**Hand-over after visit: forge and press shop**

The customer moves dies, steel coils and plate between bays that no crane spans. He wants a battery-driven platform transporter: a flat, fixed deck on wheels, guided by one man on foot by radio, with a second means of control if the radio fails. We would build about 30 a year, each to order.

**Load**
- 30 t, set down centrally by crane. The smallest load stands on 1 m x 1 m.
- We proof-load every cart to 37.5 t.

**Size**
- Deck at least 2.7 x 1.65 m, no higher than 850 mm.
- At most 3.6 m long and 2.2 m wide over everything; 40 mm ground clearance.
- Under 7 t empty, so that the bay crane can lift it.

**Travel**
- At least 10 m/min ahead with full load. It must also creep sideways into the presses.
- Turns with full load inside a 6.5 m circle.
- Concrete floors, level, up to 8 mm out of flat under the cart. They get greasy (grip 0.3); it must still run straight there. One dry crossing slopes 2%.

**Energy**
- 48 V, to suit the site's 80 A chargers. Five hours' work per charge.
- The battery must also be exchangeable by the site's fork truck: forks 125 x 45 mm, 1.6 t.

**Safety**
- People walk in its path. When an end touches someone, the force stays under 400 N until the cart stands (EN 1525).
- No finger reaches moving parts through the covers (ISO 13857).

**Price and shop**
Price matters, but a stopped press costs him more: a middle-class product, with wearing parts he can reach. We are a steel fabrication and vehicle shop. There is no money for press tools at this volume, and our turret punch reaches 1,250 mm across a sheet.

The designer's answer:

## What 30 t asks of wheels and floor

I allow 6 t for the cart, so 36 t rolls: 353 kN. Rolling drag at 2% is 0.02 x 353 = 7.1 kN; the sloping crossing doubles it to 14.1 kN. The cart must also turn and move sideways, so every wheel steers, through 90° either way.

| Choice | Option | Result |
|---|---|---|
| Load wheels | Four single wheels | 82 kN each on average; a 400 x 200 polyurethane tyre is rated 7.5 t (74 kN). Loses |
| | **Four steered pairs** | 41 kN a tyre on average, some 5% more at the axle away from the drive; the pair rolls round its own pivot |
| Traction | Motors in two wheel sets | Grip grows with the load, but it takes two motors and gearboxes, with heavy leads through the swivels. Loses on price |
| | **One sprung, steered drive** | One motor and inverter; grip is fixed by its springs |
| Battery | Lithium | Lighter, but the mass limit holds without it. Loses on price |
| | **Sealed gel lead-acid** | 24 cells, 33.6 kWh, no watering |

## A frame only 180 mm deep

The wheel sets stand 2,000 apart along the cart and 1,060 across. Tyres reach 400 and the swivel plate starts at 428. At 3° of rock a tyre's edge rises to 414, so it stays clear. Above come the slewing ring, a 40 mm pad, 138 mm webs, 30 mm deck and 6 mm tread plate: 750 in all.

Two box beams run lengthwise. Each has two 12 mm webs, the deck as upper flange and a 300 x 12 lower flange. For 30 t on 1 m at mid-span, M = 147 kN x (1.0 − 0.25) m = 110 kN·m, or 55 a beam. At the middle half lap I ignore the webs: 55 kN·m / 159 mm / 3,600 mm² = 96 MPa. The middle cross web takes about 138 kN/m over 0.79 m, or 10.8 kN·m. With 300 mm of deck its lower section modulus is about 94 cm³: 115 MPa. S355 suits both. Loads on narrower feet need a spreader.

## Wheel sets that steer under load

Two tyres share their load through a rocker on a 60 mm pin, free by 3° each way. Its stub axles see 41 kN x 57 mm = 2.3 kN·m at the 70 mm journal: 69 MPa in 42CrMo4. A sideways slip at a grip of 0.6 adds at most 24.6 kN x 0.2 m = 4.9 kN·m, for 215 MPa in all. The bronze bushes bear 82,000 / (60 x 96) = 14 MPa.

Turning on the spot at a grip of 0.6, each tyre scrubs at about a quarter of its width: 2 x 0.6 x 41,000 N x 0.05 m = 2,460 N·m. Rolling adds 280. The gearmotor gives 730 N·m x 88/17 = 3,780 before mesh losses; I rate the axis at 3,500. The tooth force, 2,740 / 0.22 m = 12.5 kN, puts about 230 MPa on the root of a module 5 tooth 50 mm wide: 42CrMo4 bears it. The pinion's hardening is still to be specified.

The sets are bolted rigidly to the frame. Frame twist and tyres must absorb an uneven floor. If one diagonal pair of sets took everything, its tyres would be overloaded. Before release, the sets' loads on 8 mm of warp must be worked out; if a tyre gets over 74 kN, one end's sets must be free to tilt. Then this needs a test.

## Grip from two springs

The drive slides on two 60 mm posts, with 20 mm of travel up and down. Each spring is pressed 108 mm at about 131 N/mm: 14.1 kN. With the drive's own weight the tyre bears 31 kN, and 26 at the bottom of its travel. More preload would begin to lift the near axle of the empty cart, with the drive at the top of its travel.

- Greasy level floor: 0.3 x 26 = 7.8 kN against 7.1.
- Dry 2% crossing: 0.6 x 26 = 15.6 kN against 14.1.
- Wheel torque: 14.1 kN x 0.1715 m = 2.4 kN·m; motor and 120:1 gearbox give 3.7 rated.
- Drive steering: 0.6 x 36 kN x 0.035 m = 0.76 kN·m; its gearmotor and ring give 1.7.

The motor stands still while the gearbox swivels below it, so its power leads never twist.

## The bumper sets the speed

Each bar has 65 mm of stroke. Its two springs press with 115 N at rest and 341 N at the end, before friction. At 12 m/min (0.2 m/s) the cart runs 3 mm to the switch and 40 mm in 0.2 s of delay. Wheel brakes, traction brake and drag give about 85 kN against 36 t and the rotor's estimated equivalent of 23.6 t: 1.4 m/s², so 14 mm more. That makes 57 mm. At 15 m/min it would be 75, more than the stroke.

## Battery out by fork truck

The tray rolls out 500 mm on ten track rollers, until two screws stop it. Forks enter two channels beneath it, lift it over the screws and back out. The floor plate runs to the cart's side without a sill. Battery and tray weigh about 1.34 t.

## Pieces and how we make them

| Pieces | Material | Process | What it asks |
|---|---|---|---|
| Deck, pads, swivel plates, lugs | S355, 30–40 mm | Plasma, drill; seats and pin bores milled after welding | Fixture holes in the milled plates |
| Webs, bulkheads, beam flanges | S355, 12 mm | Laser | Half laps that locate themselves |
| Posts, sills, rails | S235 | Sawn bar and angle | Plain sections |
| Covers, baffles, guards, pockets | S235, 2–3 mm | Laser, bend | Open corners, bend radius equal to the thickness |
| Tread plates | Galvanised steel, 6 mm | Turret punch | Three plates, 1,138 mm at most |
| Rockers, pins, pinions | 42CrMo4 | Turn, mill, hob | Each stub turned in one chucking |
| Hubs, 240 a year | Ductile iron | Sand cast, turn | 2.5° draft from the central web |
| Drive carrier, sleeves | S355 | Plasma, turn, weld | Bores milled in one set-up |
| Switchgear plates | Aluminium, 10 mm | Laser, tap | Each passes the control door |

Bought: slewing rings, gearmotors, traction drive, tyres, brakes, bearings, cells, switchgear, radio and pendant.

## Leads through the beams

Looms run close under the deck through grommeted slots in the webs. Each wheel set's steering lead makes a turn and a half above its swivel, then goes down the axis; it winds and unwinds over 90°. The leads to the drive hang free for its 20 mm of travel. An I/O box in each corner gathers the local switches and lamps into one trunk.

## Building and reaching it

1. Weld the frame upside down on its deck, mill all four ring seats in one set-up, drill for covers, paint.
2. Fit the small electrics. Raise the bench-built drive from below.
3. Raise the rings, coil each steering lead into the beam above its ring, then raise yokes and axles; fit the electrical plates through the control door.
4. Lay the other looms, and only then roll in the battery, whose plug goes live as the tray runs home; then fit covers, bumpers and tread plates.

Ring bolts are checked through 25 mm holes under the tread plates. Both motors of the drive lift out through a 360 x 490 deck opening, which a 30 mm plug closes.

## Check against the brief

- Payload: met by calculation. The 37.5 t proof load, at 1.25 x 115 = 144 MPa of 355 and about 52 kN of 74 on the most loaded tyres, is to be tested.
- Deck 3.0 x 1.85 m, 750 high: met.
- About 3.24 m long; 1.94 m wide over socket cap and key: met. Clearance 50 mm: met.
- Mass about 6.0 t: met by estimate, to be weighed. Two of the four 4 t lifting rings carry it on upright slings.
- Speed 12 m/min: met; the motor could give 19.8.
- Sideways travel: met, but only at 3 m/min with a button held, because the sides have no bumper.
- Turning: a 2.76 m radius about the far axle, a 5.5 m circle: met for space. The pull, estimated at 8.1 kN, is to be tested; on grease the drive may sink only 15 mm before it slips. Turning about the cart's own middle is for light loads.
- Greasy level floor and dry 2% crossing: 10% in hand on each by calculation; to be tested, since the drag is an estimate. Above 2.4% the cart would need a second drive.
- Floor 8 mm out of flat: open until the sets' loads are known; to be tested.
- Five hours: 4.4 kW x 5 h = 22 kWh of the 26.9 that 80% discharge allows: met when new. Cells aged to 80% give 21.5, a miss: they must be larger, or be changed sooner.
- 48 V charging: met for 80 A, on a 125 A fuse; the customer must tell us whether his chargers have a gel curve and the socket's pilot contact. Battery exchange: met for the forks' size. The truck's rating is to be checked: the tray's lifting eyes stand out 65 mm, so 1.34 t hangs about 650 mm ahead of the fork backs. We need its load chart from the customer. A tray set down on the floor stands by its runners on two timbers, 70 x 70 mm and 1.2 m long, laid lengthwise, which we are to supply with the cart but which aren't in the model yet: they give a 45 mm fork 75 mm of height, where the channels alone would give it 45 and no play.
- Bumper under 400 N: not shown. The springs stay below it, but from the 12.6 m/min at which the controller trips, the cart needs 61 of the 65 mm, on an estimated rotor inertia. That figure must be confirmed, or the speed lowered; friction and stopping distance are to be tested. The 4 t lifting rings are sprung to fold themselves flat: one left straight out would reach 21 mm past the bumper's face and hit someone before the cart stands. Where the cart stops, after 57 mm, the folded rings end 26 mm behind the bumper's face and their bases 9 mm; at the end of the stroke the bases are still 1 mm behind it.
- Finger safety: baffles stand 7 mm behind the wheel-bay vents and overlap them by at least 20: met there. The sounder closes the six grille slots from 4 mm behind.
- Radio and wired pendant: met.
- Wearing parts: with the cart raised, an axle drops out with its tyres and brakes once its brake leads are unplugged and its pin is drawn: met.
- Price: not costed; that takes quotes for the bought parts.

Two weak spots remain. The drive's grip does not grow with the load. And with the battery out, the drive's springs raise the drive's end of the cart by about 10 mm. That stays open: the drive needs a lock that holds it up during the exchange.

design.py (build123d, millimetres) builds the pieces and their assembly, and ends with product, the parts list, where each made piece names the folder of its shop programs. Its other words: bodies: what moves as one, the first standing still; joins: how the copies of a body hold; joints: a tree, each at 0 in the pose drawn; stops: copies that meet at the end of a range; couples: gears, screws, belts and cables; rolls: how it runs on the floor; springs: their two ends; cables: drawn only; order: each copy with the way it comes from, and how far; show: about six seconds of the product at work; along: threaded on before the wire is fixed; carries: the load of its use; yearly: how many are made in a year; spec: the ratings, loads, sizes and flows of such a product; drives: what moves each axis; tools: tool points with their payload; tolerances: datums, sizes and fits that matter, by piece. Part 1 of 5:

FILE: design.py
"""X runs across the cart and y along it. End A is at -y, the vent side at -x, the control side at +x."""
import math
from functools import cache

from build123d import *


# ---- Body
WIDTH, LENGTH, HEIGHT, CLEARANCE = 1850, 3000, 750, 50
SIDE, END = WIDTH / 2, LENGTH / 2
TREAD_T, DECK_T, WEB_T, PANEL_T = 6, 30, 12, 3
DECK_TOP = HEIGHT - TREAD_T
DECK_Z = DECK_TOP - DECK_T
DECK_L = LENGTH / 3
CLEAR = {3: 3.4, 4: 4.5, 5: 5.5, 6: 6.6, 8: 9, 10: 11, 12: 13.5, 16: 17.5, 20: 22, 24: 26}  # ISO 273 medium
PANEL_HOLE, FLOAT_HOLE, WASHER = 10, 16, (13, 24, 2.5)  # ISO 273 coarse for M8; for M12 that must float, and its ISO 7089 washer
SINK = 2.24  # ISO 10642 head, times the thread
CLINCH_HOLE = 6.4  # self-clinching nut M5

# ---- Load wheel sets
WHEELBASE, TRACK = 2000, 1060
SET_X, SET_Y = TRACK / 2, WHEELBASE / 2
WHEEL_D, WHEEL_W, WHEEL_X, TYRE_SEAT = 400, 200, 170, 305
AXLE_Z = WHEEL_D / 2
STEER, STEER_STOP, ROCK = 90, 95, 3
MODULE, RING_TEETH, PINION_TEETH, BACKLASH = 5, 88, 17, 0.25
PINION_Y = MODULE * (RING_TEETH + PINION_TEETH) / 2
PAD_Z, PAD_T, PAD_R, PAD_BACK, PAD_HOLE, SEAT_DEPTH = 536, 40, 230, 290, 220, 3
RING_PILOT, RING_RACE, RING_BORE, RING_H, INNER_H, RING_FACE, RING_THREAD, PILOT_PLAY = 420, 340, 255, 71, 68, 50, 36, 0.2
OUTER_PCD, INNER_PCD, RING_KEY_HOLE = 385, 295, 25  # the outer bolts go in, and are checked, through the deck
SWIVEL_Z, SWIVEL_T, SWIVEL_R, HORN_R, NOSE_HALF, SWIVEL_HOLE = 428, 30, 185, 262, 90, 50
SWIVEL_TOP = SWIVEL_Z + SWIVEL_T
RING_Z, INNER_Z = PAD_Z + SEAT_DEPTH - RING_H, SWIVEL_TOP - SEAT_DEPTH
BLOCK_W, BLOCK_D, BLOCK_H, BLOCK_Y = 50, 40, 104, -255
LIMIT_AT, LIMIT_GAP = [(-44, -244), (44, -244)], 4
GEAR_PILOT, GEAR_PCD, GEAR_FLANGE, GEAR_FLANGE_T = 130, 165, 142, 15  # IEC 60072 flange FF165
SHAFT_D, SHAFT_NECK, SHAFT_SHOULDER = 42, 60, 36
SPLINES, SPLINE_D, SPLINE_W = 8, 48, 8  # ISO 14 spline 8 x 42 x 48
PINION_W, PINION_WASHER_D, PINION_WASHER_T = 55, 56, 8
HOOD_W, HOOD_FRONT, HOOD_TOP, HOOD_T, HOOD_SLOT, HOOD_SCREW_X, HOOD_THREAD = 116, 35, 524, 2, 60, 35, (6, 1, 15)  # the guard over the pinion
LUG_T, LUG_GAP, LUG_R, LUG_HALF, LUG_CABLE_Z, LUG_CABLE_D = 40, 105, 52, 44, 330, 44
CHEEK_X = 42
PIN_D, PIN_PLAY, PIN_L, PIN_HEAD, PIN_FLAT = 60, 0.06, 207, 20, 20
KEEPER_W, KEEPER_H, KEEPER_T, KEEPER_AT = 76, 44, 8, [(-22, 48), (22, 48)]
BUSH_D, BUSH_L, BUSH_FLANGE, BUSH_FLANGE_T, PRESS = 70, 44, 84, 4, 0.08
BARREL_D, BARREL_HALF, BARREL_FLAT = 130, 58, 48
CHEEK_Z = AXLE_Z + BARREL_D / 2 / math.cos(math.radians(ROCK)) + CHEEK_X * math.tan(math.radians(ROCK))
JOURNAL_D, BEARING_D, BEARING_W, BEARING_OUT = 70, 125, 33.25, 57  # taper roller bearing 32214
LAND_D, SEAL_W, NUT_M, NUT_D, NUT_W, STUB_END = 90, 12, 65, 88, 12, WHEEL_X + 71
HUB_RIM_BORE, HUB_WEB, HUB_BOSS, HUB_SHOULDER, HUB_LIP = 265, 30, 178, 112, (315, 18)
HUB_BACK, BOSS_BACK, HUB_FRONT, TYRE_PRESS, CUP_PRESS = -WHEEL_W / 2, -80, WHEEL_W / 2 + HUB_LIP[1], 0.4, 0.07
TYRE_STRETCH = 0.32  # the band, 305 when free, is drawn as it sits on its hub
CAP_D, CAP_T, CAP_SPIGOT, CAP_PCD = 168, 6, 3, 148
STATOR_D, STATOR_FLANGE_T, STATOR_PCD, STATOR_ANGLES, STATOR_GLAND = 256, 8, 110, (-35, 0, 35), (112, 12)  # the brake in each wheel
BRAKE_PIN, BRAKE_PIN_HOLE = (12, 36), 20  # ISO 2338

# ---- Drive
DRIVE_Y, DRIVE_D, DRIVE_W, DRIVE_SEAT, TRAVEL = -720, 343, 140, 243, 20
DRIVE_TEETH, HELICAL_RATIO, FINAL_RATIO, LAYSHAFT_X, LAYSHAFT_Z = 66, 2, 60, -90, 254
DRIVE_PINION_Y = -MODULE * (DRIVE_TEETH + PINION_TEETH) / 2
CARRIER_Z, CARRIER_T, CARRIER_MARGIN, CARRIER_BORE = 440, 25, 80, 160
CARRIER_TOP = CARRIER_Z + CARRIER_T
DRIVE_KEY_HOLE, DRIVE_KEY_ANGLES = 20, (67.5, 202.5)  # steering brings each bolt of the drive's ring under one of the two
HEAD_Z, HEAD_TOP, DRIVE_RING_H, DRIVE_RACE = 352, 392, 40, 244
DRIVE_OUTER_PCD, DRIVE_INNER_PCD, MOTOR_PCD, BRAKE_PCD, WHEEL_PCD = 280, 205, 300, 145, 120
MOTOR_D, MOTOR_H, MOTOR_FOOT, BRAKE_H = 250, 190, 15, 35
WHEEL_FACE, WHEEL_WEB = -45, 25
POST_X, POST_Y, POST_D, POST_PLAY, POST_SEAT = 270, 90, 60, 0.1, 10
GUIDE_W, GUIDE_T, GUIDE_SCREW = 170, 25, 68
GUIDE_Z = DECK_Z - GUIDE_T
FOOT_Z, FOOT_W, FOOT_R, FOOT_FLANGE_H, FOOT_BOLT_X, FOOT_BOLT_Z = 65, 160, 50, 130, 55, (115, 170)
FOOT_TOP = FOOT_Z + GUIDE_T
POST_Z, SLEEVE_Z = FOOT_TOP - POST_SEAT, FOOT_TOP + TRAVEL
POST_L, SLEEVE_L = GUIDE_Z + POST_SEAT - POST_Z, GUIDE_Z - TRAVEL - SLEEVE_Z
SLEEVE_D, SLEEVE_BORE, SLEEVE_PLAY, SLEEVE_BUSH, WIPER = 100, 63, 0.4, (65, 60), (70, 10)  # ISO 3547 bush, ISO 6195 wiper
# 14 kN each, inside the wheelbase: the tyre bears 31 kN, and 26 at the bottom of its travel. At a grip of 0.6 it pulls 18.7 kN; at 0.3 it pulls 9.3,
# and 7.8 at the bottom, against the 7.1 kN that 30 t asks on the level. All load wheels of the empty cart stay down over the whole travel.
# Hot coiled and preset (EN 13906-1): 570 MPa at the end of the travel, of some 830 allowed. The weld round the sleeve centres it.
DRIVE_SPRING = dict(wire=22, outer=165, active_coils=6.25, free_length=332, fitted_length=GUIDE_Z - CARRIER_TOP)

# ---- Frame
RIM_Z, RIM_FLANGE, RIM_INSET, CORNER = 600, 100, 8, 45
RIM_WEB_Z = RIM_Z + WEB_T
RIM_H = DECK_Z - RIM_WEB_Z
RIM_MID = RIM_WEB_Z + RIM_H / 2
INNER_X, INNER_Y = SIDE - RIM_INSET - WEB_T, END - RIM_INSET - WEB_T
STOP_POCKET, LIGHT_POCKET, POCKET_H, POCKET_T = 1210, 705, 76, 3
POCKET_X, POCKET_Y = 864, 1462
STOP_Y, LIGHT_X, LIGHT_SCREWS, LAMP_LEAD_HOLE = 1345, 792, 50, 14
RIM_HOLE, RIM_PIN_HOLE = (1155, 683, 24), (555, 680, 12)
SIDE_POCKET_Y, SIDE_POCKET_W = 1060, 110  # one in each side, toward end B
RING_X, BOSS_D, BOSS_L = 615, 70, 40
WEB_Z = PAD_Z + PAD_T
LAP_Z, LAP_W = (WEB_Z + DECK_Z) / 2, WEB_T + 0.4
BEAM_HALF, BEAM_W, BULKHEAD_Y = 134, 300, 470
LONG_X = [s * (SET_X + k * BEAM_HALF) for s in (-1, 1) for k in (-1, 1)]
CROSS_Y, SHORT_CROSS_Y = [-SET_Y - BEAM_HALF, 0, SET_Y - BEAM_HALF, SET_Y + BEAM_HALF], BEAM_HALF - SET_Y
BAY = BULKHEAD_Y - WEB_T / 2
LANE_Z, GROMMET_T = 675, 3  # the leads run close under the deck, and their ways vent the pockets between the webs
WAY, WAY_X, CROSSING, CROSSING_Y, LOOM_SLOT, LOOM_Z = (90, 50), 760, (176, 50), 300, (336, 76), 625
STEER_HOLE, COIL_R = 50, 80
IO_X, IO_Y, IO_EARS = 755, 1245, 76
FAN_AT, FAN_SIZE, FAN_PITCH, FAN_T, GUARD_T = (740, 330), 120, 105, 38, 2
RELEASE_AT, RELEASE_EARS = (775, 465), 45
FACE_X, FACE_Y = SIDE - PANEL_T, END - PANEL_T
CORNER_POST, SIDE_SILL, END_SILL = (70, 8), (50, 8), (100, 8)  # angles
POST_W, END_POST_W, HINGE_POST_Y = 90, 50, 205
FLOOR_T = 8
FLOOR_TOP, FLOOR_HALF, SILL_END = CLEARANCE + FLOOR_T, BULKHEAD_Y + WEB_T / 2, FACE_Y - CORNER_POST[0]
DOOR_LUG = (54, 30, 8, 40)  # length, width, thickness, hole from the root
SOUNDER_AT, SOUNDER, SOUNDER_PLATE = (-1325, 327), (150, 130, 40), (150, 340, 6)
DECK_OPENING, DECK_PLUG_GAP, LEDGE = (-180, 180, -1040, -550), (2, 7), (50, 20)  # both motors of the drive lift out through it
DECK_PLUG_EYE_X = 120

# ---- Deck
TEAR_PITCH, TEAR, TEAR_H = 57, (30, 7.5), 1.5
TREAD_HALF, TREAD_GAP, TREAD_SCREW_X = 907, 2, 884
TREAD_ROWS = (20, 16, 16)  # the second seam keeps the plates within the punch's reach
TREAD_MID_SCREWS = [(0, 4, 10, 17), *2 * [(2, 6, 10, 14)]]  # the rows that have a screw on the centre line
TREAD_Y = [TEAR_PITCH * (sum(TREAD_ROWS[:k]) - sum(TREAD_ROWS) / 2) for k in range(3)]

# ---- Panels
PANEL_TOP, PANEL_GAP, CORNER_GAP, BAY_Y = RIM_Z - 2, 2, 7, 590
SCREW_Z, SCREW_IN, SCREW_OFF, END_POST_X, SILL_SCREW_Y, HINGE_SCREW_Y = (76, 325, 574), 33, 25, 312, 1043, 228
VENT, VENT_Y, VENT_Z = (270, 28), (870, 1210), (200, 315, 430)
GRILLE_SLOT, GRILLE_PITCH, GRILLE_SLOTS = (126, 16), 27, 6
# A baffle stands 7 behind the vents of each wheel bay, and overlaps them by 20 or more (ISO 13857)
BAFFLE_Y, BAFFLE, BAFFLE_T, BAFFLE_RELIEF = sum(VENT_Y) / 2, (660, 310), 2, (7, 2)  # the relief round the charging socket, and round the sounder
BAFFLE_PITCH, BAFFLE_GAP, WELD_NUT = (460, 286), 7, (10, 18.5, 1)  # ISO 21670 M6, 7 high: its flats, and its flange's diameter and thickness
UPRIGHT, UPRIGHT_PITCH, UPRIGHT_Z = (290, 24), 175, 235
HAND_SLOT, HAND_Y, HAND_Z, KNOB_Z = (175, 30), 350, 468, 560
WINDOW, WINDOW_X, LAMP_Z, LAMP_D, LAMP_SCREW_Z = (66, 88), (-140, -40, 60), 510, 90, (490, 530)
SENSOR_X, SENSOR_Z = 410, 312
RECESS_X, RECESS_Z, RECESS_DOOR, RECESS_BOX, RECESS_T = 592, 478, (457, 195), (496, 240, 167), 2
RECESS_KNOB = RECESS_BOX[0] / 2 - RECESS_T - DOOR_LUG[3]
RECESS_BACK = RECESS_BOX[2] - FACE_Y
PENDANT_SOCKET_AT, RECEIVER_AT, RECEIVER_EARS = (705, 420), (490, 470), 62
SOCKET_AT, SOCKET_D, SOCKET_PCD = (720, 230), 110, 132
DOOR_Y, LONG_PANEL_Y = (-582, 170), 200
HINGE_AT, HINGE_Z, HINGE_OPEN, HINGE_SCREWS = (933, 174), (300, 430), 120, (-21, 14, 17)
LATCH_AT, GAUGE_AT, GAUGE_D, BUTTON_D = (-490, 322), (-340, 490), 52, 22  # IEC 60947-5-1 mounting holes
DOOR_SLOT, DOOR_SLOT_Y = (105, 16), (-192, -60)
BUTTON_AT = [(-355 + 102 * k, 394) for k in range(5)]
SELECTOR_AT = [*[(-335 + 102 * k, 280) for k in range(3)], BUTTON_AT[3], (65, GAUGE_AT[1])]

# ---- Bumpers
BUMPER, BUMPER_WALL, BUMPER_R, BUMPER_HALF, BUMPER_Y, BUMPER_Z, BUMPER_CAP_T = (50, 80), 2.5, 6, 888, 1595, 100, 3
BUMPER_BACK, BUMPER_VENT = BUMPER_Y - BUMPER[0] / 2, 6
ROD_X, ROD_D, ROD_HOLE, ROD_END, STROKE = 715, 25, 28, 1365, 65
ROD_BUSH = (28, 20)  # ISO 3547
BUMPER_GUIDE_D, BUMPER_GUIDE_BACK, SPRING_POCKET, COLLAR_D, COLLAR_T = 50, 60, (44, 42), 40, 10
BUMPER_NOSE = BUMPER_BACK - STROKE
# A bar trips at under 200 N, and is at the end of its stroke at under 400 N (EN 1525).
BUMPER_SPRING = dict(wire=3, outer=42, active_coils=8, free_length=140, fitted_length=STROKE + SPRING_POCKET[1])
SWITCH_PLATE, SWITCH_OFF, SWITCH_GAP = (40, 70, 10), 55, 2.5
LIMIT_SWITCH, BUMPER_SWITCH = (95, 130), (50, 65)  # thread, and length with the plug

# ---- Battery
CELL, CELL_ROWS, CELL_POST_X, CELL_POST, PACKING = (191, 198, 402), (6, 4), 50, (26, 22), (380, 380, 12)
RAIL, RAIL_FRONT, RAIL_L, RAIL_Y, STRIP = (20, 70), -835, 1170, 422, (30, 20)  # RAIL_Y: its inner face
RAIL_TOP, STRIP_Y = FLOOR_TOP + RAIL[1], RAIL_Y + RAIL[0] - STRIP[0] / 2
RUNNER, RUNNER_PLAY, TRAY_LIFT = (70, 10), 2, 12  # forks raise the tray so far before its runners meet the strips
ROLLER, ROLLER_THREAD, ROLLER_STUD, ROLLER_NUT = (35, 18), (16, 1.5), (15.5, 32.5), (24, 8)  # KR 35: its stud's plain and whole length; ISO 4035
ROLLER_X, ROLLER_Z = [RAIL_FRONT + 25 + 275 * k for k in range(5)], RAIL_TOP - TRAY_LIFT - RUNNER[1] - ROLLER[0] / 2
TRAY_T, TRAY_END_T, TRAY_EAR, TRAY_WASHER = 6, 10, 40, (10.5, 20, 2)
FORK_CHANNEL, FORK_Y = (150, 50, 5), 240  # for forks of up to 125 x 45 (ISO 2328 class 2)
TRAY = (CELL_ROWS[0] * CELL[0] + PACKING[2], CELL_ROWS[1] * CELL[1] + PACKING[2] + 2 * TRAY_T, 394)
TRAY_X, TRAY_Z, TRAY_BACK = RAIL_FRONT + TRAY[0] / 2, RAIL_TOP - TRAY_LIFT, RAIL_FRONT + TRAY[0] + TRAY_END_T
CELL_Z = TRAY_Z + TRAY_T
TRAY_EYE, TRAY_EYE_HOLE, TRAY_EYE_AT = (65, 90, 12), 30, (200, 460)
TRAY_DRAW, TRAY_STOP, STOP_SCREW_AT = 500, (40, 22, 25), (-790, STRIP_Y)  # it stops with its mass centre still behind the first rollers
PLUG_Z, PLUG_FLANGE, PLUG_BODY, PLUG_PINS, PLUG_NECK = 230, (110, 240, 8), (100, 170, 68), 45, (44, 160, 20)
PLUG_PIN = (30, 14, 40)  # a tube: outside, bore, length
TRAY_FUSE, TRAY_FUSE_Z, TRAY_FUSE_EARS = (50, 120, 60), 384, 38

# ---- Electrics
PARTITION_X, PARTITION_T = 470, 8
PLATE_Y, PLATE_Z, PLATE_T, PLATE_EDGE = (35, 460), (80, 560), 10, 15  # each of the two plates passes the control door
PLATE_FACE = PARTITION_X + PARTITION_T + PLATE_T
EAR, EAR_T, PORT_H = 18, 5, 14
BOARD_AT, BOARD, BOARD_HOLE, SPACER_H = (345, 165), (180, 100, 1.6), (84, 44), 10
FUSE_PEG = (-72.54, -7.75)
BOARD_PORTS = {"24 V": (-70, -34), "loop": (-43, -34), "drives": (-15, -34), "contactor 1": (12, -34), "contactor 2": (41, -34), "brake": (65, -34)}
# Each unit on the plates: its case, its places (y, z), and its terminals or sockets as (across, up, diameter).
STUDS = {"in": (0, -47, 26), "out": (0, 47, 26)}
MODULES = {
    "Main fuse": ((50, 120, 60), [(-130, 185)], {**STUDS, "tap": (-14, -12, 12)}),
    "Isolator": ((80, 120, 70), [(-225, 185)], {**STUDS, "tap": (28, -20, 12)}),
    "Main contactor": ((80, 120, 90), [(-320, 185), (-415, 185)], {**STUDS, "coil": (28, 20, 14)}),
    "Control fuse": ((40, 70, 35), [(-70, 215)], {"in": (0, -22, 12), "out": (0, 22, 12)}),
    "Distribution block": ((130, 230, 40), [(-110, 402)], {"+ in": (-45, -95, 26), "- in": (-45, -55, 26), "-": (-45, -10, 22), "+": (-45, 30, 22), "converter": (45, -60, 14), "tow": (-10, -75, 14), **{f"driver {k}": (45, -25 + 28 * k, 22) for k in range(5)}}),
    "Traction inverter": ((230, 140, 80), [(-325, 445)], {"U": (-47, 50, 20), "V": (-25, 50, 20), "W": (-3, 50, 20), "encoder": (35, 50, 14), "-": (40, -50, 22), "+": (40, -15, 22), "CAN": (95, 20, 14), "stop": (95, -35, 14)}),
    "Steering driver": ((80, 120, 50), [(80 + 84 * k, 456) for k in range(5)], {"motor": (0, 40, 32), "48 V": (0, 0, 22), "CAN in": (15, -42, 14), "CAN out": (-15, -42, 14), "release": (-32, -32, 12)}),
    "Vehicle controller": ((280, 110, 45), [(305, 298)], {"A vent": (-120, 35, 18), "A control": (-120, -5, 18), "B vent": (0, 35, 18), "B control": (100, 35, 18), "CAN": (60, 35, 14), "24 V": (-85, 20, 14), "loop": (0, -35, 14),
                                                          "fan A": (-120, -38, 12), "fan B": (80, -10, 12), "door": (-50, -5, 18), "charge": (-85, -35, 12), "pilot": (-80, 40, 12), "tow": (-35, -38, 12)}),
    "Converter": ((110, 110, 45), [(100, 298)], {"+": (-35, -5, 14), "-": (-35, 30, 14), "24 V": (30, 20, 14), "board": (30, -35, 14),
                                                 "key": (-35, -38, 12), "pilot": (-5, 47, 12), "pilot out": (35, 47, 12)}),
    "Charge fuse": ((60, 70, 45), [(80, 165)], {"in": (0, -20, 18), "out": (0, 20, 18)}),
    "Charge contactor": ((70, 70, 60), [(180, 165)], {"out": (-10, -20, 18), "in": (20, 0, 18), "coil": (-20, 20, 12)}),
    "Tow fuse": ((40, 50, 35), [(-205, 310)], {"in": (0, -12, 12), "out": (0, 12, 12)}),
    "Tow switch": ((150, 50, 60), [(-310, 310)], {"key": (-25, 0, 32), "inlet": (-60, 0, 14), "+": (62, 14, 12), "-": (62, -2, 12), "loop": (62, -17, 12),
                                                  **{f"brakes {k}": (26 - 16 * (k // 2), 14 - 26 * (k % 2), 12) for k in range(4)}}),
    "Tow inlet": ((50, 50, 45), [(-420, 310)], {"poles": (-7, -7, 28), "lead": (-14, 16, 14)}),
}
PLUG_STUDS = {"+": (-60, 26), "charge +": (-20, 18), "charge -": (20, 18), "-": (60, 26)}

# ---- Hand controls, and what else lies loose on the deck
TRANSMITTER_AT, TRANSMITTER_TURN, TRANSMITTER = (-390, -440), 48, (285, 195, 135)
PENDANT_AT, PENDANT_TURN, PENDANT = (190, -520), -37, (370, 75, 65)
LOOSE_Z = HEIGHT + TEAR_H
LOOSE_PANEL_AT, LOOSE_DOOR_AT = (-1468, -867), (262, -1330)  # a spare grille panel, and the door of the open recess
LOOSE_KNOBS = [(i * TEAR_PITCH, TREAD_Y[0] - TREAD_GAP / 2 + j * TEAR_PITCH) for i, j in ((5.5, 5), (9.5, 2))]  # of the open recess's door

UP, DOWN, LEFT, RIGHT, FORE, AFT = (0, 0, 1), (0, 0, -1), (-1, 0, 0), (1, 0, 0), (0, -1, 0), (0, 1, 0)
ON_BASE = (Align.CENTER, Align.CENTER, Align.MIN)
CUT = Mode.SUBTRACT


# ==== Patterns and features

def bolt_circle(d, count, start=0):
    return [(d / 2 * math.cos(a), d / 2 * math.sin(a)) for a in (math.radians(start + 360 * k / count) for k in range(count))]


def grid(xs, ys):
    return [(x, y) for x in xs for y in ys]


def both(v):
    return (-v, v)


def spaced(count, pitch, middle=0):
    return [middle + pitch * (k - (count - 1) / 2) for k in range(count)]


def window(x0, x1, y0, y1, r=0, mode=Mode.ADD):
    """A rectangle of the open sketch, by its edges."""
    with Locations(((x0 + x1) / 2, (y0 + y1) / 2)):
        RectangleRounded(abs(x1 - x0), abs(y1 - y0), r, mode=mode) if r else Rectangle(abs(x1 - x0), abs(y1 - y0), mode=mode)


def circles(points, d, mode=CUT):
    with Locations(*points):
        Circle(d / 2, mode=mode)


def slots(points, size, turn=0):
    with Locations(*points):
        SlotOverall(*size, rotation=turn, mode=CUT)


def block(x0, x1, y0, y1, z0, z1, mode=Mode.ADD):
    with Locations(((x0 + x1) / 2, (y0 + y1) / 2, (z0 + z1) / 2)):
        Box(abs(x1 - x0), abs(y1 - y0), abs(z1 - z0), mode=mode)


def bosses(points, d, z0, z1, mode=Mode.ADD):
    with Locations(*[(x, y, min(z0, z1)) for x, y in points]):
        Cylinder(d / 2, abs(z1 - z0), align=ON_BASE, mode=mode)


def holes(points, d, z0, z1):
    bosses(points, d, z0, z1, CUT)


def cross_bosses(points, way, d, length, mode=Mode.ADD):
    with Locations(*[facing(p, way) for p in points]):
        Cylinder(d / 2, length, align=ON_BASE, mode=mode)


def cross_holes(points, way, d, depth):
    cross_bosses(points, way, d, depth, CUT)


def countersinks(points, m, top):
    with Locations(*[(x, y, top) for x, y in points]):
        CounterSinkHole(CLEAR[m] / 2, SINK * m / 2, top, 90)


def tapped_end(m, pitch, depth, z, way=-1):
    """A blind thread from the face z, as (radius, z) from its mouth to the drill's point."""
    core, deep = (m - pitch) / 2, depth + 3 * pitch
    return [(m / 2, z), (m / 2, z + way * depth), (core, z + way * depth), (core, z + way * deep), (0, z + way * (deep + core * math.tan(math.radians(20))))]


def blind_threads(points, out, m, pitch, depth):
    """Tapped holes at points of a face that looks that way out."""
    section = half_section([(0, 0), *tapped_end(m, pitch, depth, 0)])
    for p in points:
        revolve(facing(p, out) * section, Axis(p, out), mode=CUT)


def blind_holes(points, out, d, depth):
    """Reamed holes that end in the drill's point."""
    section = half_section([(0, 0), (d / 2, 0), (d / 2, -depth), (0, -depth - d / 2 * math.tan(math.radians(20)))])
    for p in points:
        revolve(facing(p, out) * section, Axis(p, out), mode=CUT)


def facing(point, way):
    """The place at point whose z axis points that way."""
    return Location(Plane(point, x_dir=(0, 1, 0) if way[0] else (1, 0, 0), z_dir=way))


def half_section(profile):
    """The sketch that a turned piece is revolved from: (radius, z) round its outline."""
    with BuildSketch(Plane.XZ) as sketch:
        Polygon(*profile, align=None)
    return sketch.sketch


def tube_profile(bore, d, z0, z1):
    return [(bore / 2, z0), (d / 2, z0), (d / 2, z1), (bore / 2, z1)]


def angle_section(leg, wall):
    with BuildSketch() as sketch:
        Polygon((0, 0), (leg, 0), (leg, wall), (wall, wall), (wall, leg), (0, leg), align=None)
    return sketch.sketch


def bent_section(middle, t, plane=Plane.XY):
    """A strip of thickness t along the points of its middle line, bent at right angles to an inside radius of t."""
    points = [Vector(*p) for p in middle]
    normals = [(b - a).normalized().cross(Vector(0, 0, -t / 2)) for a, b in zip(points, points[1:])]
    shifts = [normals[0], *[a + b for a, b in zip(normals, normals[1:])], normals[-1]]
    with BuildSketch(plane) as sketch:
        Polygon(*[p - s for p, s in zip(points, shifts)], *[p + s for p, s in zip(points, shifts)][::-1], align=None)
        for k in range(1, len(points) - 1):
            inward = math.copysign(1, normals[k - 1].cross(normals[k]).Z)
            for side, r in ((inward, t), (-inward, 2 * t)):
                fillet(sketch.vertices().sort_by_distance(points[k] + shifts[k] * side)[0], r)
    return sketch.sketch


def gear_section(teeth, backlash):
    """Involute teeth of 20 degrees, the first on +x."""
    pitch = MODULE * teeth / 2
    base, root, tip = pitch * math.cos(math.radians(20)), pitch - 1.25 * MODULE, pitch + MODULE
    involute = lambda r: math.tan(a := math.acos(min(base / r, 1))) - a
    half = lambda r: (math.pi * MODULE - 2 * backlash) / (4 * pitch) + involute(pitch) - involute(r)
    at = lambda r, a: (r * math.cos(a), r * math.sin(a), 0)
    start, step, edges = max(base, root), 2 * math.pi / teeth, []
    rounded = 0.46 * MODULE if start > root else 0  # what the hob leaves under a pinion's base circle
    foot = half(start) + rounded / root
    radii = [start + (tip - start) * (k / 4) ** 1.5 for k in range(5)]
    for a in (k * step for k in range(teeth)):
        for s in (-1, 1):
            edges.append(Edge.make_spline([at(r, a + s * half(r)) for r in radii]))
            if rounded:
                side = a + s * half(start)
                edges.append(Edge.make_line(at(root + rounded, side), at(start, side)))
                edges.append(Edge.make_three_point_arc(at(root + rounded, side), at(root + 0.3 * rounded, side + 0.3 * s * rounded / root), at(root, side + s * rounded / root)))
        edges.append(Edge.make_three_point_arc(at(tip, a - half(tip)), at(tip, a), at(tip, a + half(tip))))
        edges.append(Edge.make_three_point_arc(at(root, a + foot), at(root, a + step / 2), at(root, a + step - foot)))
    return Face(Wire(edges))


def spline_outline(d, w):
    """Straight-sided splines of width w out to the diameter d, the first on +x."""
    notch = (w / 2 / math.tan(math.pi / SPLINES), w / 2)
    return [tuple(Vector(*p).rotate(Axis.Z, 360 * k / SPLINES))[:2] for k in range(SPLINES) for p in ((d / 2, -w / 2), (d / 2, w / 2), notch)]


# ==== Hole patterns that two pieces share

OUTER_BOLTS, INNER_BOLTS = bolt_circle(OUTER_PCD, 16, 11.25), bolt_circle(INNER_PCD, 12, 15)
GEAR_BOLTS, CAP_SCREWS = bolt_circle(GEAR_PCD, 4, 45), bolt_circle(CAP_PCD, 4, 45)
DRIVE_OUTER_BOLTS, DRIVE_INNER_BOLTS = bolt_circle(DRIVE_OUTER_PCD, 8, 22.5), bolt_circle(DRIVE_INNER_PCD, 8, 22.5)
MOTOR_BOLTS, BRAKE_SCREWS, WHEEL_BOLTS = bolt_circle(MOTOR_PCD, 4, 45), bolt_circle(BRAKE_PCD, 3, 30), bolt_circle(WHEEL_PCD, 10)
STATOR_SCREWS = [(STATOR_PCD / 2 * math.sin(a), s * STATOR_PCD / 2 * math.cos(a)) for s in (-1, 1) for a in map(math.radians, STATOR_ANGLES)]
BRAKE_PINS = bolt_circle(CAP_PCD, 6)
POSTS, GUIDE_HOLES, FOOT_HOLES = grid(both(POST_X), [POST_Y]), grid(*[both(GUIDE_SCREW)] * 2), grid(both(FOOT_BOLT_X), FOOT_BOLT_Z)
GUIDE_SCREWS = [(px + x, DRIVE_Y + py + y) for px, py in POSTS for x, y in GUIDE_HOLES]
FOOT_BOLTS = [(px + x, z) for px, _ in POSTS for x, z in FOOT_HOLES]
IO_SCREWS = [(x, y + e) for y in both(IO_Y) for x in both(IO_X) for e in both(IO_EARS)]
RELEASE_SCREWS = grid(RELEASE_AT[:1], spaced(2, 2 * RELEASE_EARS, RELEASE_AT[1]))
FAN_SCREWS = grid(spaced(2, FAN_PITCH, FAN_AT[0]), spaced(2, FAN_PITCH, FAN_AT[1]))
SOCKET_SCREWS = [(SOCKET_AT[0] + y, SOCKET_AT[1] + z) for y, z in bolt_circle(SOCKET_PCD, 4, 45)]
RING_KEY_HOLES = [(sx * SET_X + x, sy * SET_Y + y) for sx, sy in grid(*[both(1)] * 2) for x, y in OUTER_BOLTS]
DRIVE_KEY_HOLES = [bolt_circle(DRIVE_OUTER_PCD, 1, angle)[0] for angle in DRIVE_KEY_ANGLES]
DECK_PLUG_EYES = grid(both(DECK_PLUG_EYE_X), [sum(DECK_OPENING[2:]) / 2])
BAFFLE_HOLES = grid(spaced(2, BAFFLE_PITCH[0]), spaced(2, BAFFLE_PITCH[1], VENT_Z[1]))
SILL_HOLES = [s * y for s in (-1, 1) for y in (HINGE_SCREW_Y, BAY_Y - SCREW_OFF, BAY_Y + SCREW_OFF, SILL_SCREW_Y)]
PLUG_SCREWS = grid(both(20), spaced(2, PLUG_FLANGE[1] - 30, PLUG_Z))
PLATE_SCREWS = {s: grid((s * (PLATE_Y[0] + PLATE_EDGE), s * (PLATE_Y[1] - PLATE_EDGE)), (PLATE_Z[0] + PLATE_EDGE, PLATE_Z[1] - PLATE_EDGE)) for s in (-1, 1)}
TRAY_SCREWS = grid(both(STRIP_Y), [RAIL_TOP + STRIP[1] / 2])
HOOD_SCREWS = [(x, PINION_Y + NOSE_HALF, SWIVEL_T / 2) for x in both(HOOD_SCREW_X)]
CELL_X, CELL_Y = spaced(CELL_ROWS[0], CELL[0], TRAY_X + PACKING[2] / 2), spaced(CELL_ROWS[1], CELL[1], -PACKING[2] / 2)
TRAY_FUSE_SCREWS = grid(spaced(2, 2 * TRAY_FUSE_EARS, CELL_Y[0]), [TRAY_FUSE_Z])
FIXTURE_D = CLEAR[6]  # the mill's fixture screws pass here
SWIVEL_FIXTURE, CARRIER_FIXTURE, PAD_FIXTURE = [*grid(both(205), [90]), *grid(both(130), [185])], grid(both(175), (-50, 135)), grid(both(95), both(255))
BOARD_HOLES = grid(*map(both, BOARD_HOLE))
END_PANEL_SCREWS = grid((*both(SIDE - SCREW_IN), *both(END_POST_X)), SCREW_Z)
BATTERY_DOOR_SCREWS = grid(both(BAY_Y - SCREW_OFF), SCREW_Z[:1])


def side_screws(s, inner=BAY_Y + SCREW_OFF):
    """The screws of the side panel toward end A (s = -1) or end B (s = 1)."""
    return [*grid((s * inner, s * (END - SCREW_IN)), SCREW_Z), (s * SILL_SCREW_Y, SCREW_Z[0])]


def module_ears(name):
    (w, l, _), _, _ = MODULES[name]
    return grid(both(w / 2 - 15) if w > 200 else [0], both(l / 2 + EAR / 2))


MODULE_SCREWS = [(px + x, py + y) for name, (_, places, _) in MODULES.items() for px, py in places for x, y in module_ears(name)]


def tread_layout(k):
    """The screws and the raised tears of tread plate k, from the middle of its edge toward end A."""
    rows = [(j + 0.5) * TEAR_PITCH - TREAD_GAP / 2 for j in range(TREAD_ROWS[k])]
    picked = [*rows[:-2:2], rows[-1]]
    screws = [*grid(both(TREAD_SCREW_X), picked), *[(0, rows[j]) for j in TREAD_MID_SCREWS[k]]]
    tears = [(x, y, 45 if (i + j) % 2 else -45) for i, x in enumerate(spaced(31, TEAR_PITCH)) for j, y in enumerate(rows) if (x, y) not in screws]
    return screws, tears


DECK_SCREWS = [(x, y + TREAD_Y[k]) for k in range(3) for x, y in tread_layout(k)[0]]
DECK_PLUG_SCREWS = [(x, y) for x, y in DECK_SCREWS if DECK_OPENING[0] < x < DECK_OPENING[1] and DECK_OPENING[2] < y < DECK_OPENING[3]]
DECK_THREADS = [p for p in DECK_SCREWS + IO_SCREWS if p not in DECK_PLUG_SCREWS]


def on_deck(points, k):
    """Those of the points that lie on deck plate k (-1, 0, 1), from its middle."""
    return [(x, y - k * DECK_L) for x, y in points if abs(y - k * DECK_L) < DECK_L / 2]


# ==== Frame

def deck_plate(k):
    """Its holes are drilled once the three plates are welded, from the plates that cover them."""
    x0, x1, y0, y1 = DECK_OPENING
    with BuildPart() as part:
        with BuildSketch():
            Rectangle(WIDTH, DECK_L)
            if k < 0:
                window(x0, x1, y0 + DECK_L, y1 + DECK_L, 20, CUT)
        extrude(amount=DECK_T)
        holes(on_deck(DECK_THREADS, k), 8, 0, DECK_T)
        if k:
            holes(on_deck(RING_KEY_HOLES, k), RING_KEY_HOLE, 0, DECK_T)  # the tread plates cover them
        if k < 0:
            holes(on_deck(GUIDE_SCREWS, k), 12, 0, DECK_T)
    return part.part


def make_deck_plate_a():
    return deck_plate(-1)


def make_middle_deck_plate():
    return deck_plate(0)


def make_deck_plate_b():
    return deck_plate(1)


def make_deck_plug():
    """Lies on its two ledges, clear of their welds, and carries the load as the deck does; it hangs level on two M12 lifting eyes"""
    (x0, x1, y0, y1), (beside, before) = DECK_OPENING, DECK_PLUG_GAP
    with BuildPart() as part:
        with BuildSketch():
            window(x0 + beside, x1 - beside, y0 + DECK_L + before, y1 + DECK_L - before, 20)
        extrude(amount=DECK_T)
        holes(on_deck(DECK_PLUG_SCREWS, -1), 8, 0, DECK_T)
        holes(on_deck(DECK_PLUG_EYES, -1), 12, 0, DECK_T)
    return part.part


def make_deck_ledge():
    return flat(DECK_OPENING[1] - DECK_OPENING[0], *LEDGE)


def make_long_web():
    """Two of these, a flange and the deck make each long box beam; they cross the other webs in half laps"""
    side = [(SET_Y + PAD_BACK, WEB_Z), (SET_Y + PAD_BACK + RIM_WEB_Z - WEB_Z, RIM_WEB_Z), (INNER_Y, RIM_WEB_Z), (INNER_Y, DECK_Z)]
    with BuildPart() as part:
        with BuildSketch():
            Polygon(*side, *[(-y, z) for y, z in side[::-1]], align=None)
            for y in (*CROSS_Y, SHORT_CROSS_Y, *both(BULKHEAD_Y)):
                window(y - LAP_W / 2, y + LAP_W / 2, WEB_Z, LAP_Z, mode=CUT)
            circles(grid(both(SET_Y + COIL_R), [LANE_Z]), STEER_HOLE)
            slots(grid(both(IO_Y), [LANE_Z]), WAY)
            slots(grid(both(CROSSING_Y), [LANE_Z]), CROSSING)
        extrude(amount=WEB_T)
    return part.part


def cross_outline(left, bottom):
    """A web across the cart from x = left to the rim, stepped over the rim's flange"""
    side = [(SIDE - RIM_FLANGE, bottom), (SIDE - RIM_FLANGE, RIM_WEB_Z), (INNER_X, RIM_WEB_Z), (INNER_X, DECK_Z)]
    with BuildSketch() as sketch:
        Polygon(*side, *([(left, DECK_Z), (left, bottom)] if left > 0 else [(-x, z) for x, z in side[::-1]]), align=None)
        for x in LONG_X:
            window(x - LAP_W / 2, x + LAP_W / 2, LAP_Z, DECK_Z, mode=CUT)
        slots([(x, LANE_Z) for x in both(WAY_X) if x > left], WAY)
    return sketch.sketch


def make_cross_web():
    with BuildPart() as part:
        extrude(cross_outline(-INNER_X, WEB_Z), WEB_T)
    return part.part


def make_short_cross_web():
    with BuildPart() as part:
        extrude(cross_outline(SET_X - BEAM_W / 2, WEB_Z), WEB_T)
    return part.part


BULKHEAD_TAPPED = {4: FAN_SCREWS, 6: RELEASE_SCREWS, 12: FOOT_BOLTS}


def make_bulkhead():
    with BuildPart() as part:
        with BuildSketch():
            add(cross_outline(-INNER_X, FLOOR_TOP))
            slots([(0, LOOM_Z)], LOOM_SLOT)
            circles([FAN_AT], FAN_SIZE - 6)
        extrude(amount=WEB_T)
        for m, points in BULKHEAD_TAPPED.items():
            holes(points, m, 0, WEB_T)
    return part.part


PARTITION_THREADS = [*PLATE_SCREWS[-1], *PLATE_SCREWS[1], *PLUG_SCREWS]


def make_partition():
    """Parts the electrics from the battery. The fans blow into their room, and the air leaves it over the cells"""
    with BuildPart() as part:
        with BuildSketch():
            window(-BAY, BAY, FLOOR_TOP, WEB_Z - WEB_T)
            with Locations((0, PLUG_Z)):
                RectangleRounded(PLUG_NECK[0] + 2, PLUG_NECK[1] + 2, 6, mode=CUT)
        extrude(amount=PARTITION_T)
        holes(PARTITION_THREADS, 8, 0, PARTITION_T)
    return part.part


def flat(l, w, t):
    with BuildPart() as part:
        with BuildSketch():
            Rectangle(l, w)
        extrude(amount=t)
    return part.part


def make_beam_flange():
    return flat(BEAM_W, 2 * BAY, WEB_T)


def make_floor_plate():
    """On the vent side it runs out to the battery door, with no sill in the way of the tray or of forks"""
    with BuildPart() as part:
        with BuildSketch():
            window(-FACE_X, FACE_X - SIDE_SILL[0], *both(FLOOR_HALF))
        extrude(amount=FLOOR_T)
    return part.part


def make_wheel_pad():
    """Closes the beam over a wheel set. Its seat centres the slewing ring, and all four are milled to one plane in the welded frame"""
    with BuildPart() as part:
        with BuildSketch():
            Circle(PAD_R)
            window(-BEAM_W / 2, BEAM_W / 2, -PAD_BACK, SET_Y - FLOOR_HALF)
            Circle(PAD_HOLE / 2, mode=CUT)
        extrude(amount=PAD_T)
        holes([(0, 0)], RING_PILOT + PILOT_PLAY, 0, SEAT_DEPTH)
        holes(OUTER_BOLTS, CLEAR[16], 0, PAD_T)
        holes(LIMIT_AT, 18, 0, PAD_T)
        holes(PAD_FIXTURE, FIXTURE_D, 0, PAD_T)
    return part.part


def make_steering_stop():
    return flat(BLOCK_W, BLOCK_D, BLOCK_H)


def rim_web(half, pocket, *rounds, side_pocket=False):
    with BuildPart() as part:
        with BuildSketch():
            Rectangle(2 * half, RIM_H)
            for s in (-1, 1):
                window(s * pocket, s * (half + 20), -POCKET_H / 2, POCKET_H / 2, 6, CUT)
            if side_pocket:
                window(*spaced(2, SIDE_POCKET_W, SIDE_POCKET_Y), *both(POCKET_H / 2), 6, CUT)
            for x, z, d in rounds:
                circles(grid(both(x), [z - RIM_MID]), d)
        extrude(amount=WEB_T)
    return part.part


def make_side_rim_web():
    return rim_web(END - CORNER, STOP_POCKET, RIM_HOLE, side_pocket=True)


def make_end_rim_web():
    return rim_web(SIDE - CORNER, LIGHT_POCKET, RIM_PIN_HOLE, (RING_X, RIM_MID, CLEAR[24]))


def make_side_rim_flange():
    return flat(RIM_FLANGE, LENGTH, WEB_T)


def make_end_rim_flange():
    return flat(WIDTH - 2 * RIM_FLANGE, RIM_FLANGE, WEB_T)


def make_corner_block():
    return flat(CORNER, CORNER, RIM_H)


POCKET_LINE = [(INNER_X, STOP_POCKET - POCKET_T / 2), (POCKET_X - POCKET_T / 2, STOP_POCKET - POCKET_T / 2), (POCKET_X - POCKET_T / 2, POCKET_Y - POCKET_T / 2),
               (LIGHT_POCKET - POCKET_T / 2, POCKET_Y - POCKET_T / 2), (LIGHT_POCKET - POCKET_T / 2, INNER_Y)]


def make_corner_pocket():
    """Backs both openings of a rim corner, and carries the stop button and the lamp. Its origin is the cart's corner."""
    with BuildPart() as part:
        extrude(bent_section([(x - SIDE, y - END) for x, y in POCKET_LINE], POCKET_T), RIM_H / 2, both=True)
        cross_holes([(POCKET_X - SIDE, STOP_Y - END, 0)], LEFT, BUTTON_D + 0.5, POCKET_T)
        cross_holes([(LIGHT_X - SIDE, POCKET_Y - END, 0)], FORE, LAMP_LEAD_HOLE, POCKET_T)
        cross_holes([(LIGHT_X - SIDE + x, POCKET_Y - END, 0) for x in both(LIGHT_SCREWS)], FORE, CLINCH_HOLE, POCKET_T)
    return part.part


def u_line(width, leg, t):
    """The middle line of a U of that outside width, standing on its back; a negative leg hangs down from it."""
    half = (width - t) / 2
    return [(-half, leg), (-half, t / 2), (half, t / 2), (half, leg)]


SIDE_POCKET_LINE = u_line(SIDE_POCKET_W + 2 * POCKET_T, INNER_X - POCKET_X + POCKET_T, POCKET_T)


def make_side_pocket():
    """Backs the opening in a side of the rim."""
    with BuildPart() as part:
        extrude(bent_section(SIDE_POCKET_LINE, POCKET_T), RIM_H / 2, both=True)
    return part.part


def make_lifting_boss():
    with BuildPart() as part:
        revolve(half_section(tube_profile(24, BOSS_D, 0, BOSS_L)), Axis.Z)
    return part.part


def make_corner_post():
    leg, wall = CORNER_POST
    with BuildPart() as part:
        extrude(angle_section(leg, wall), RIM_Z - CLEARANCE)
        cross_holes([(SCREW_IN - PANEL_T, 0, z - CLEARANCE) for z in SCREW_Z], AFT, 8, wall)
        cross_holes([(0, SCREW_IN - PANEL_T, z - CLEARANCE) for z in SCREW_Z], RIGHT, 8, wall)
    return part.part


# Flat posts: width, lower end, and tapped holes as (across, height, thread)
FLAT_POSTS = {
    "side": (POST_W, CLEARANCE + SIDE_SILL[0], [(*p, 8) for p in grid(both(SCREW_OFF), SCREW_Z[1:])]),
    "hinge": (POST_W, CLEARANCE + SIDE_SILL[0], [*[(HINGE_SCREW_Y - HINGE_POST_Y, z, 8) for z in SCREW_Z[1:]],
                                                 *[(HINGE_AT[1] + HINGE_SCREWS[1] - HINGE_POST_Y, z + k, 5) for z in HINGE_Z for k in both(HINGE_SCREWS[2])]]),
    "end": (END_POST_W, CLEARANCE + END_SILL[0], [*[(0, z, 8) for z in SCREW_Z[1:]], *[(0, z, 6) for z in LAMP_SCREW_Z]]),
}


def flat_post(kind):
    w, bottom, tapped = FLAT_POSTS[kind]
    with BuildPart() as part:
        with BuildSketch():
            window(-w / 2, w / 2, bottom, RIM_Z)
        extrude(amount=WEB_T)
        for x, z, m in tapped:
            holes([(x, z)], m, 0, WEB_T)
    return part.part


def make_side_post():
    return flat_post("side")


def make_hinge_post():
    return flat_post("hinge")


def make_end_post():
    return flat_post("end")


# The control side has one sill; the vent side has one each side of the battery. From, to along the angle
SILLS = {"Side sill": both(SILL_END), "Vent sill A": (FLOOR_HALF, SILL_END), "Vent sill B": (-SILL_END, -FLOOR_HALF)}


def sill_holes(name):
    start, end = SILLS[name]
    return [(0, SCREW_Z[0] - CLEARANCE, y) for y in SILL_HOLES if start < y < end]


def sill(name):
    (leg, wall), (start, end) = SIDE_SILL, SILLS[name]
    with BuildPart() as part:
        extrude(Pos(Z=start) * angle_section(leg, wall), end - start)
        cross_holes(sill_holes(name), RIGHT, 8, wall)
    return part.part


def make_side_sill():
    return sill("Side sill")


def make_vent_sill_a():
    return sill("Vent sill A")


def make_vent_sill_b():
    return sill("Vent sill B")


def make_end_sill():
    leg, wall = END_SILL
    with BuildPart() as part:
        extrude(angle_section(leg, wall), FACE_X - CORNER_POST[0], both=True)
        cross_holes([(0, SCREW_Z[0] - CLEARANCE, x) for x in both(END_POST_X)], RIGHT, 8, wall)
        cross_holes([(0, BUMPER_Z - CLEARANCE, x) for x in both(ROD_X)], RIGHT, BUMPER_GUIDE_D, wall)
    return part.part


def box_section(w, h, wall, r):
    with BuildSketch(Plane.YZ) as sketch:
        RectangleRounded(w, h, r)
        RectangleRounded(w - 2 * wall, h - 2 * wall, r - wall, mode=CUT)
    return sketch.sketch


RAIL_HOLES = grid(ROLLER_X, [ROLLER_Z])
STRIP_HOLE, STRIP_THREAD = (STOP_SCREW_AT[0] - RAIL_FRONT, 0), (10, 1.5, 24)


def make_battery_rail():
    """Carries five KR 35 rollers in reamed holes, each with its nut behind, and guides the tray's runner sideways"""
    with BuildPart() as part:
        with BuildSketch():
            window(RAIL_FRONT, RAIL_FRONT + RAIL_L, FLOOR_TOP, RAIL_TOP)
        extrude(amount=RAIL[0])
        holes(RAIL_HOLES, ROLLER_THREAD[0], 0, RAIL[0])
    return part.part


def make_rail_strip():
    """Holds the runner down over its whole way. The tray is screwed to its end, and the head of a screw on its top stops the drawn tray"""
    w, t = STRIP
    with BuildPart() as part:
        with BuildSketch():
            window(0, RAIL_L, -w / 2, w / 2)
        extrude(amount=t / 2, both=True)
        holes([STRIP_HOLE], 12, -t / 2, t / 2)
        blind_threads([(0, 0, 0)], LEFT, *STRIP_THREAD)
    return part.part


def make_door_lug():
    l, w, t, hole = DOOR_LUG
    with BuildPart() as part:
        with BuildSketch():
            window(0, l, -w / 2, w / 2)
        extrude(amount=t)
        holes([(hole, 0)], 8, 0, t)
    return part.part


SOUNDER_SCREWS = grid([0], both(SOUNDER[1] / 2 - 10))

def make_sounder_plate():
    w, h, t = SOUNDER_PLATE
    with BuildPart() as part:
        with BuildSketch():
            window(-w / 2, w / 2, FLOOR_TOP - SOUNDER_AT[1], FLOOR_TOP - SOUNDER_AT[1] + h)
        extrude(amount=t)
        holes(SOUNDER_SCREWS, 5, 0, t)
    return part.part


def make_switch_plate():
    w, h, t = SWITCH_PLATE
    low = CLEARANCE + END_SILL[1] - BUMPER_Z
    with BuildPart() as part:
        with BuildSketch():
            window(-w / 2, w / 2, low, low + h)
        extrude(amount=t)
        holes([(0, 0)], 18, 0, t)
    return part.part


RECESS_MID = RIM_Z - RECESS_BOX[1] / 2
RECESS_RELIEF = 2 * RECESS_T + 1
in_recess = lambda x, z: (x - RECESS_X, z - RECESS_MID)
RECEIVER_SCREWS = [(RECEIVER_AT[0] + x, RECEIVER_AT[1]) for x in both(RECEIVER_EARS)]
RECESS_HOLES = [(in_recess(*PENDANT_SOCKET_AT), 30.5), (in_recess(*RECEIVER_AT), 18)]
RECESS_LINES = [u_line(span, RECESS_BOX[2], RECESS_T) for span in RECESS_BOX[:2]]


def make_recess_box():
    """A tray of four folded walls; its floor is the back of the recess."""
    (w, h, _), t = RECESS_BOX, RECESS_T
    with BuildPart() as part:
        extrude(bent_section(RECESS_LINES[0], t, Plane.XZ), h / 2 - RECESS_RELIEF, both=True)
        extrude(bent_section(RECESS_LINES[1], t, Plane.YZ), w / 2 - RECESS_RELIEF, both=True)
        for centre, d in RECESS_HOLES:
            holes([centre], d, 0, t)
        holes([in_recess(*p) for p in RECEIVER_SCREWS], CLINCH_HOLE, 0, t)
    return part.part


# ==== Deck covering

def embossed(sheet, tears):
    """The sheet with a tear pressed up from below at each (x, y, angle)."""
    with BuildPart() as tear:
        with BuildSketch():
            Rectangle(TEAR[0] + 2 * TEAR_H, TEAR[1] + 2 * TEAR_H)
        extrude(amount=TEAR_H, taper=45)
    foot, *skin = tear.faces().sort_by(Axis.Z)
    under, *faces, top = sheet.faces().sort_by(Axis.Z)
    for face, z in ((under, 0), (top, TREAD_T)):
        places = [Location((x, y, z), (0, 0, a)) for x, y, a in tears]
        faces += [Face(face.outer_wire(), [*face.inner_wires(), *[foot.outer_wire().moved(p) for p in places]]), *[f.moved(p) for p in places for f in skin]]
    return Solid(Shell(faces))


def tread_length(k):
    return TREAD_ROWS[k] * TEAR_PITCH - TREAD_GAP


def tread_plate(k):
    screws, tears = tread_layout(k)
    with BuildPart() as part:
        with BuildSketch():
            window(*both(TREAD_HALF), 0, tread_length(k))
        extrude(amount=TREAD_T)
        countersinks(screws, 8, TREAD_T)
    return embossed(part.part, tears)  # the tears are coarser than on rolled plate


def make_hatch_tread_plate():
    """Lies over the drive's opening and its plug."""
    return tread_plate(0)


def make_tread_plate():
    return tread_plate(1)


# ==== Panels: drawn as they stand, the sketch's y is the height above the floor. Their threads are drilled from them in the welded frame

def side_panel_sketch(s, inner, screws, skip=()):
    with BuildSketch() as sketch:
        window(s * inner, s * (END - CORNER_GAP), CLEARANCE, PANEL_TOP, 2)
        circles(screws, PANEL_HOLE)
        slots([(s * y, z) for y, z in grid(VENT_Y, VENT_Z) if (y, z) not in skip], VENT)
    return sketch.sketch


def make_side_panel():
    with BuildPart() as part:
        extrude(side_panel_sketch(-1, BAY_Y + PANEL_GAP, side_screws(-1)), PANEL_T)
    return part.part


def make_long_side_panel():
    with BuildPart() as part:
        extrude(side_panel_sketch(1, LONG_PANEL_Y, side_screws(1, HINGE_SCREW_Y)), PANEL_T)
    return part.part


def make_grille_panel():
    with BuildPart() as part:
        with BuildSketch():
            add(side_panel_sketch(-1, BAY_Y + PANEL_GAP, side_screws(-1), [(VENT_Y[1], VENT_Z[1])]))
            slots([(VENT[0] / 4 - VENT_Y[1], VENT_Z[1])], (VENT[0] / 2, VENT[1]))
            slots(grid(spaced(GRILLE_SLOTS, GRILLE_PITCH, SOUNDER_AT[0]), [SOUNDER_AT[1]]), GRILLE_SLOT, 90)
        extrude(amount=PANEL_T)
    return part.part


def make_socket_panel():
    with BuildPart() as part:
        with BuildSketch():
            add(side_panel_sketch(1, BAY_Y + PANEL_GAP, side_screws(1), grid(VENT_Y[:1], VENT_Z[:2])))
            for z, l in zip(VENT_Z, (180, 210)):
                slots([(VENT_Y[0] + (VENT[0] - l) / 2, z)], (l, VENT[1]))
            circles([SOCKET_AT], SOCKET_D + 2)
        extrude(amount=PANEL_T)
        holes(SOCKET_SCREWS, CLINCH_HOLE, 0, PANEL_T)
    return part.part


def baffle(*reliefs):
    """About the middle of its panel's vents; the air goes round its edges. reliefs: windows by their edges"""
    with BuildPart() as part:
        with BuildSketch():
            with Locations((0, VENT_Z[1])):
                RectangleRounded(*BAFFLE, 6)
            for edges in reliefs:
                window(*edges, 4, CUT)
            circles(BAFFLE_HOLES, CLEAR[6])
        extrude(amount=BAFFLE_T)
    return part.part


def make_vent_baffle():
    return baffle()


def make_socket_baffle():
    (y, z), room = SOCKET_AT, SOCKET_D / 2 + BAFFLE_RELIEF[0]
    return baffle((-BAFFLE[0], y + room - BAFFLE_Y, 0, z + room))


def make_sounder_baffle():
    (y, z), (w, h) = SOUNDER_AT, [size / 2 + BAFFLE_RELIEF[1] for size in SOUNDER[:2]]
    return baffle((-BAFFLE[0], y + w + BAFFLE_Y, z - h, z + h))
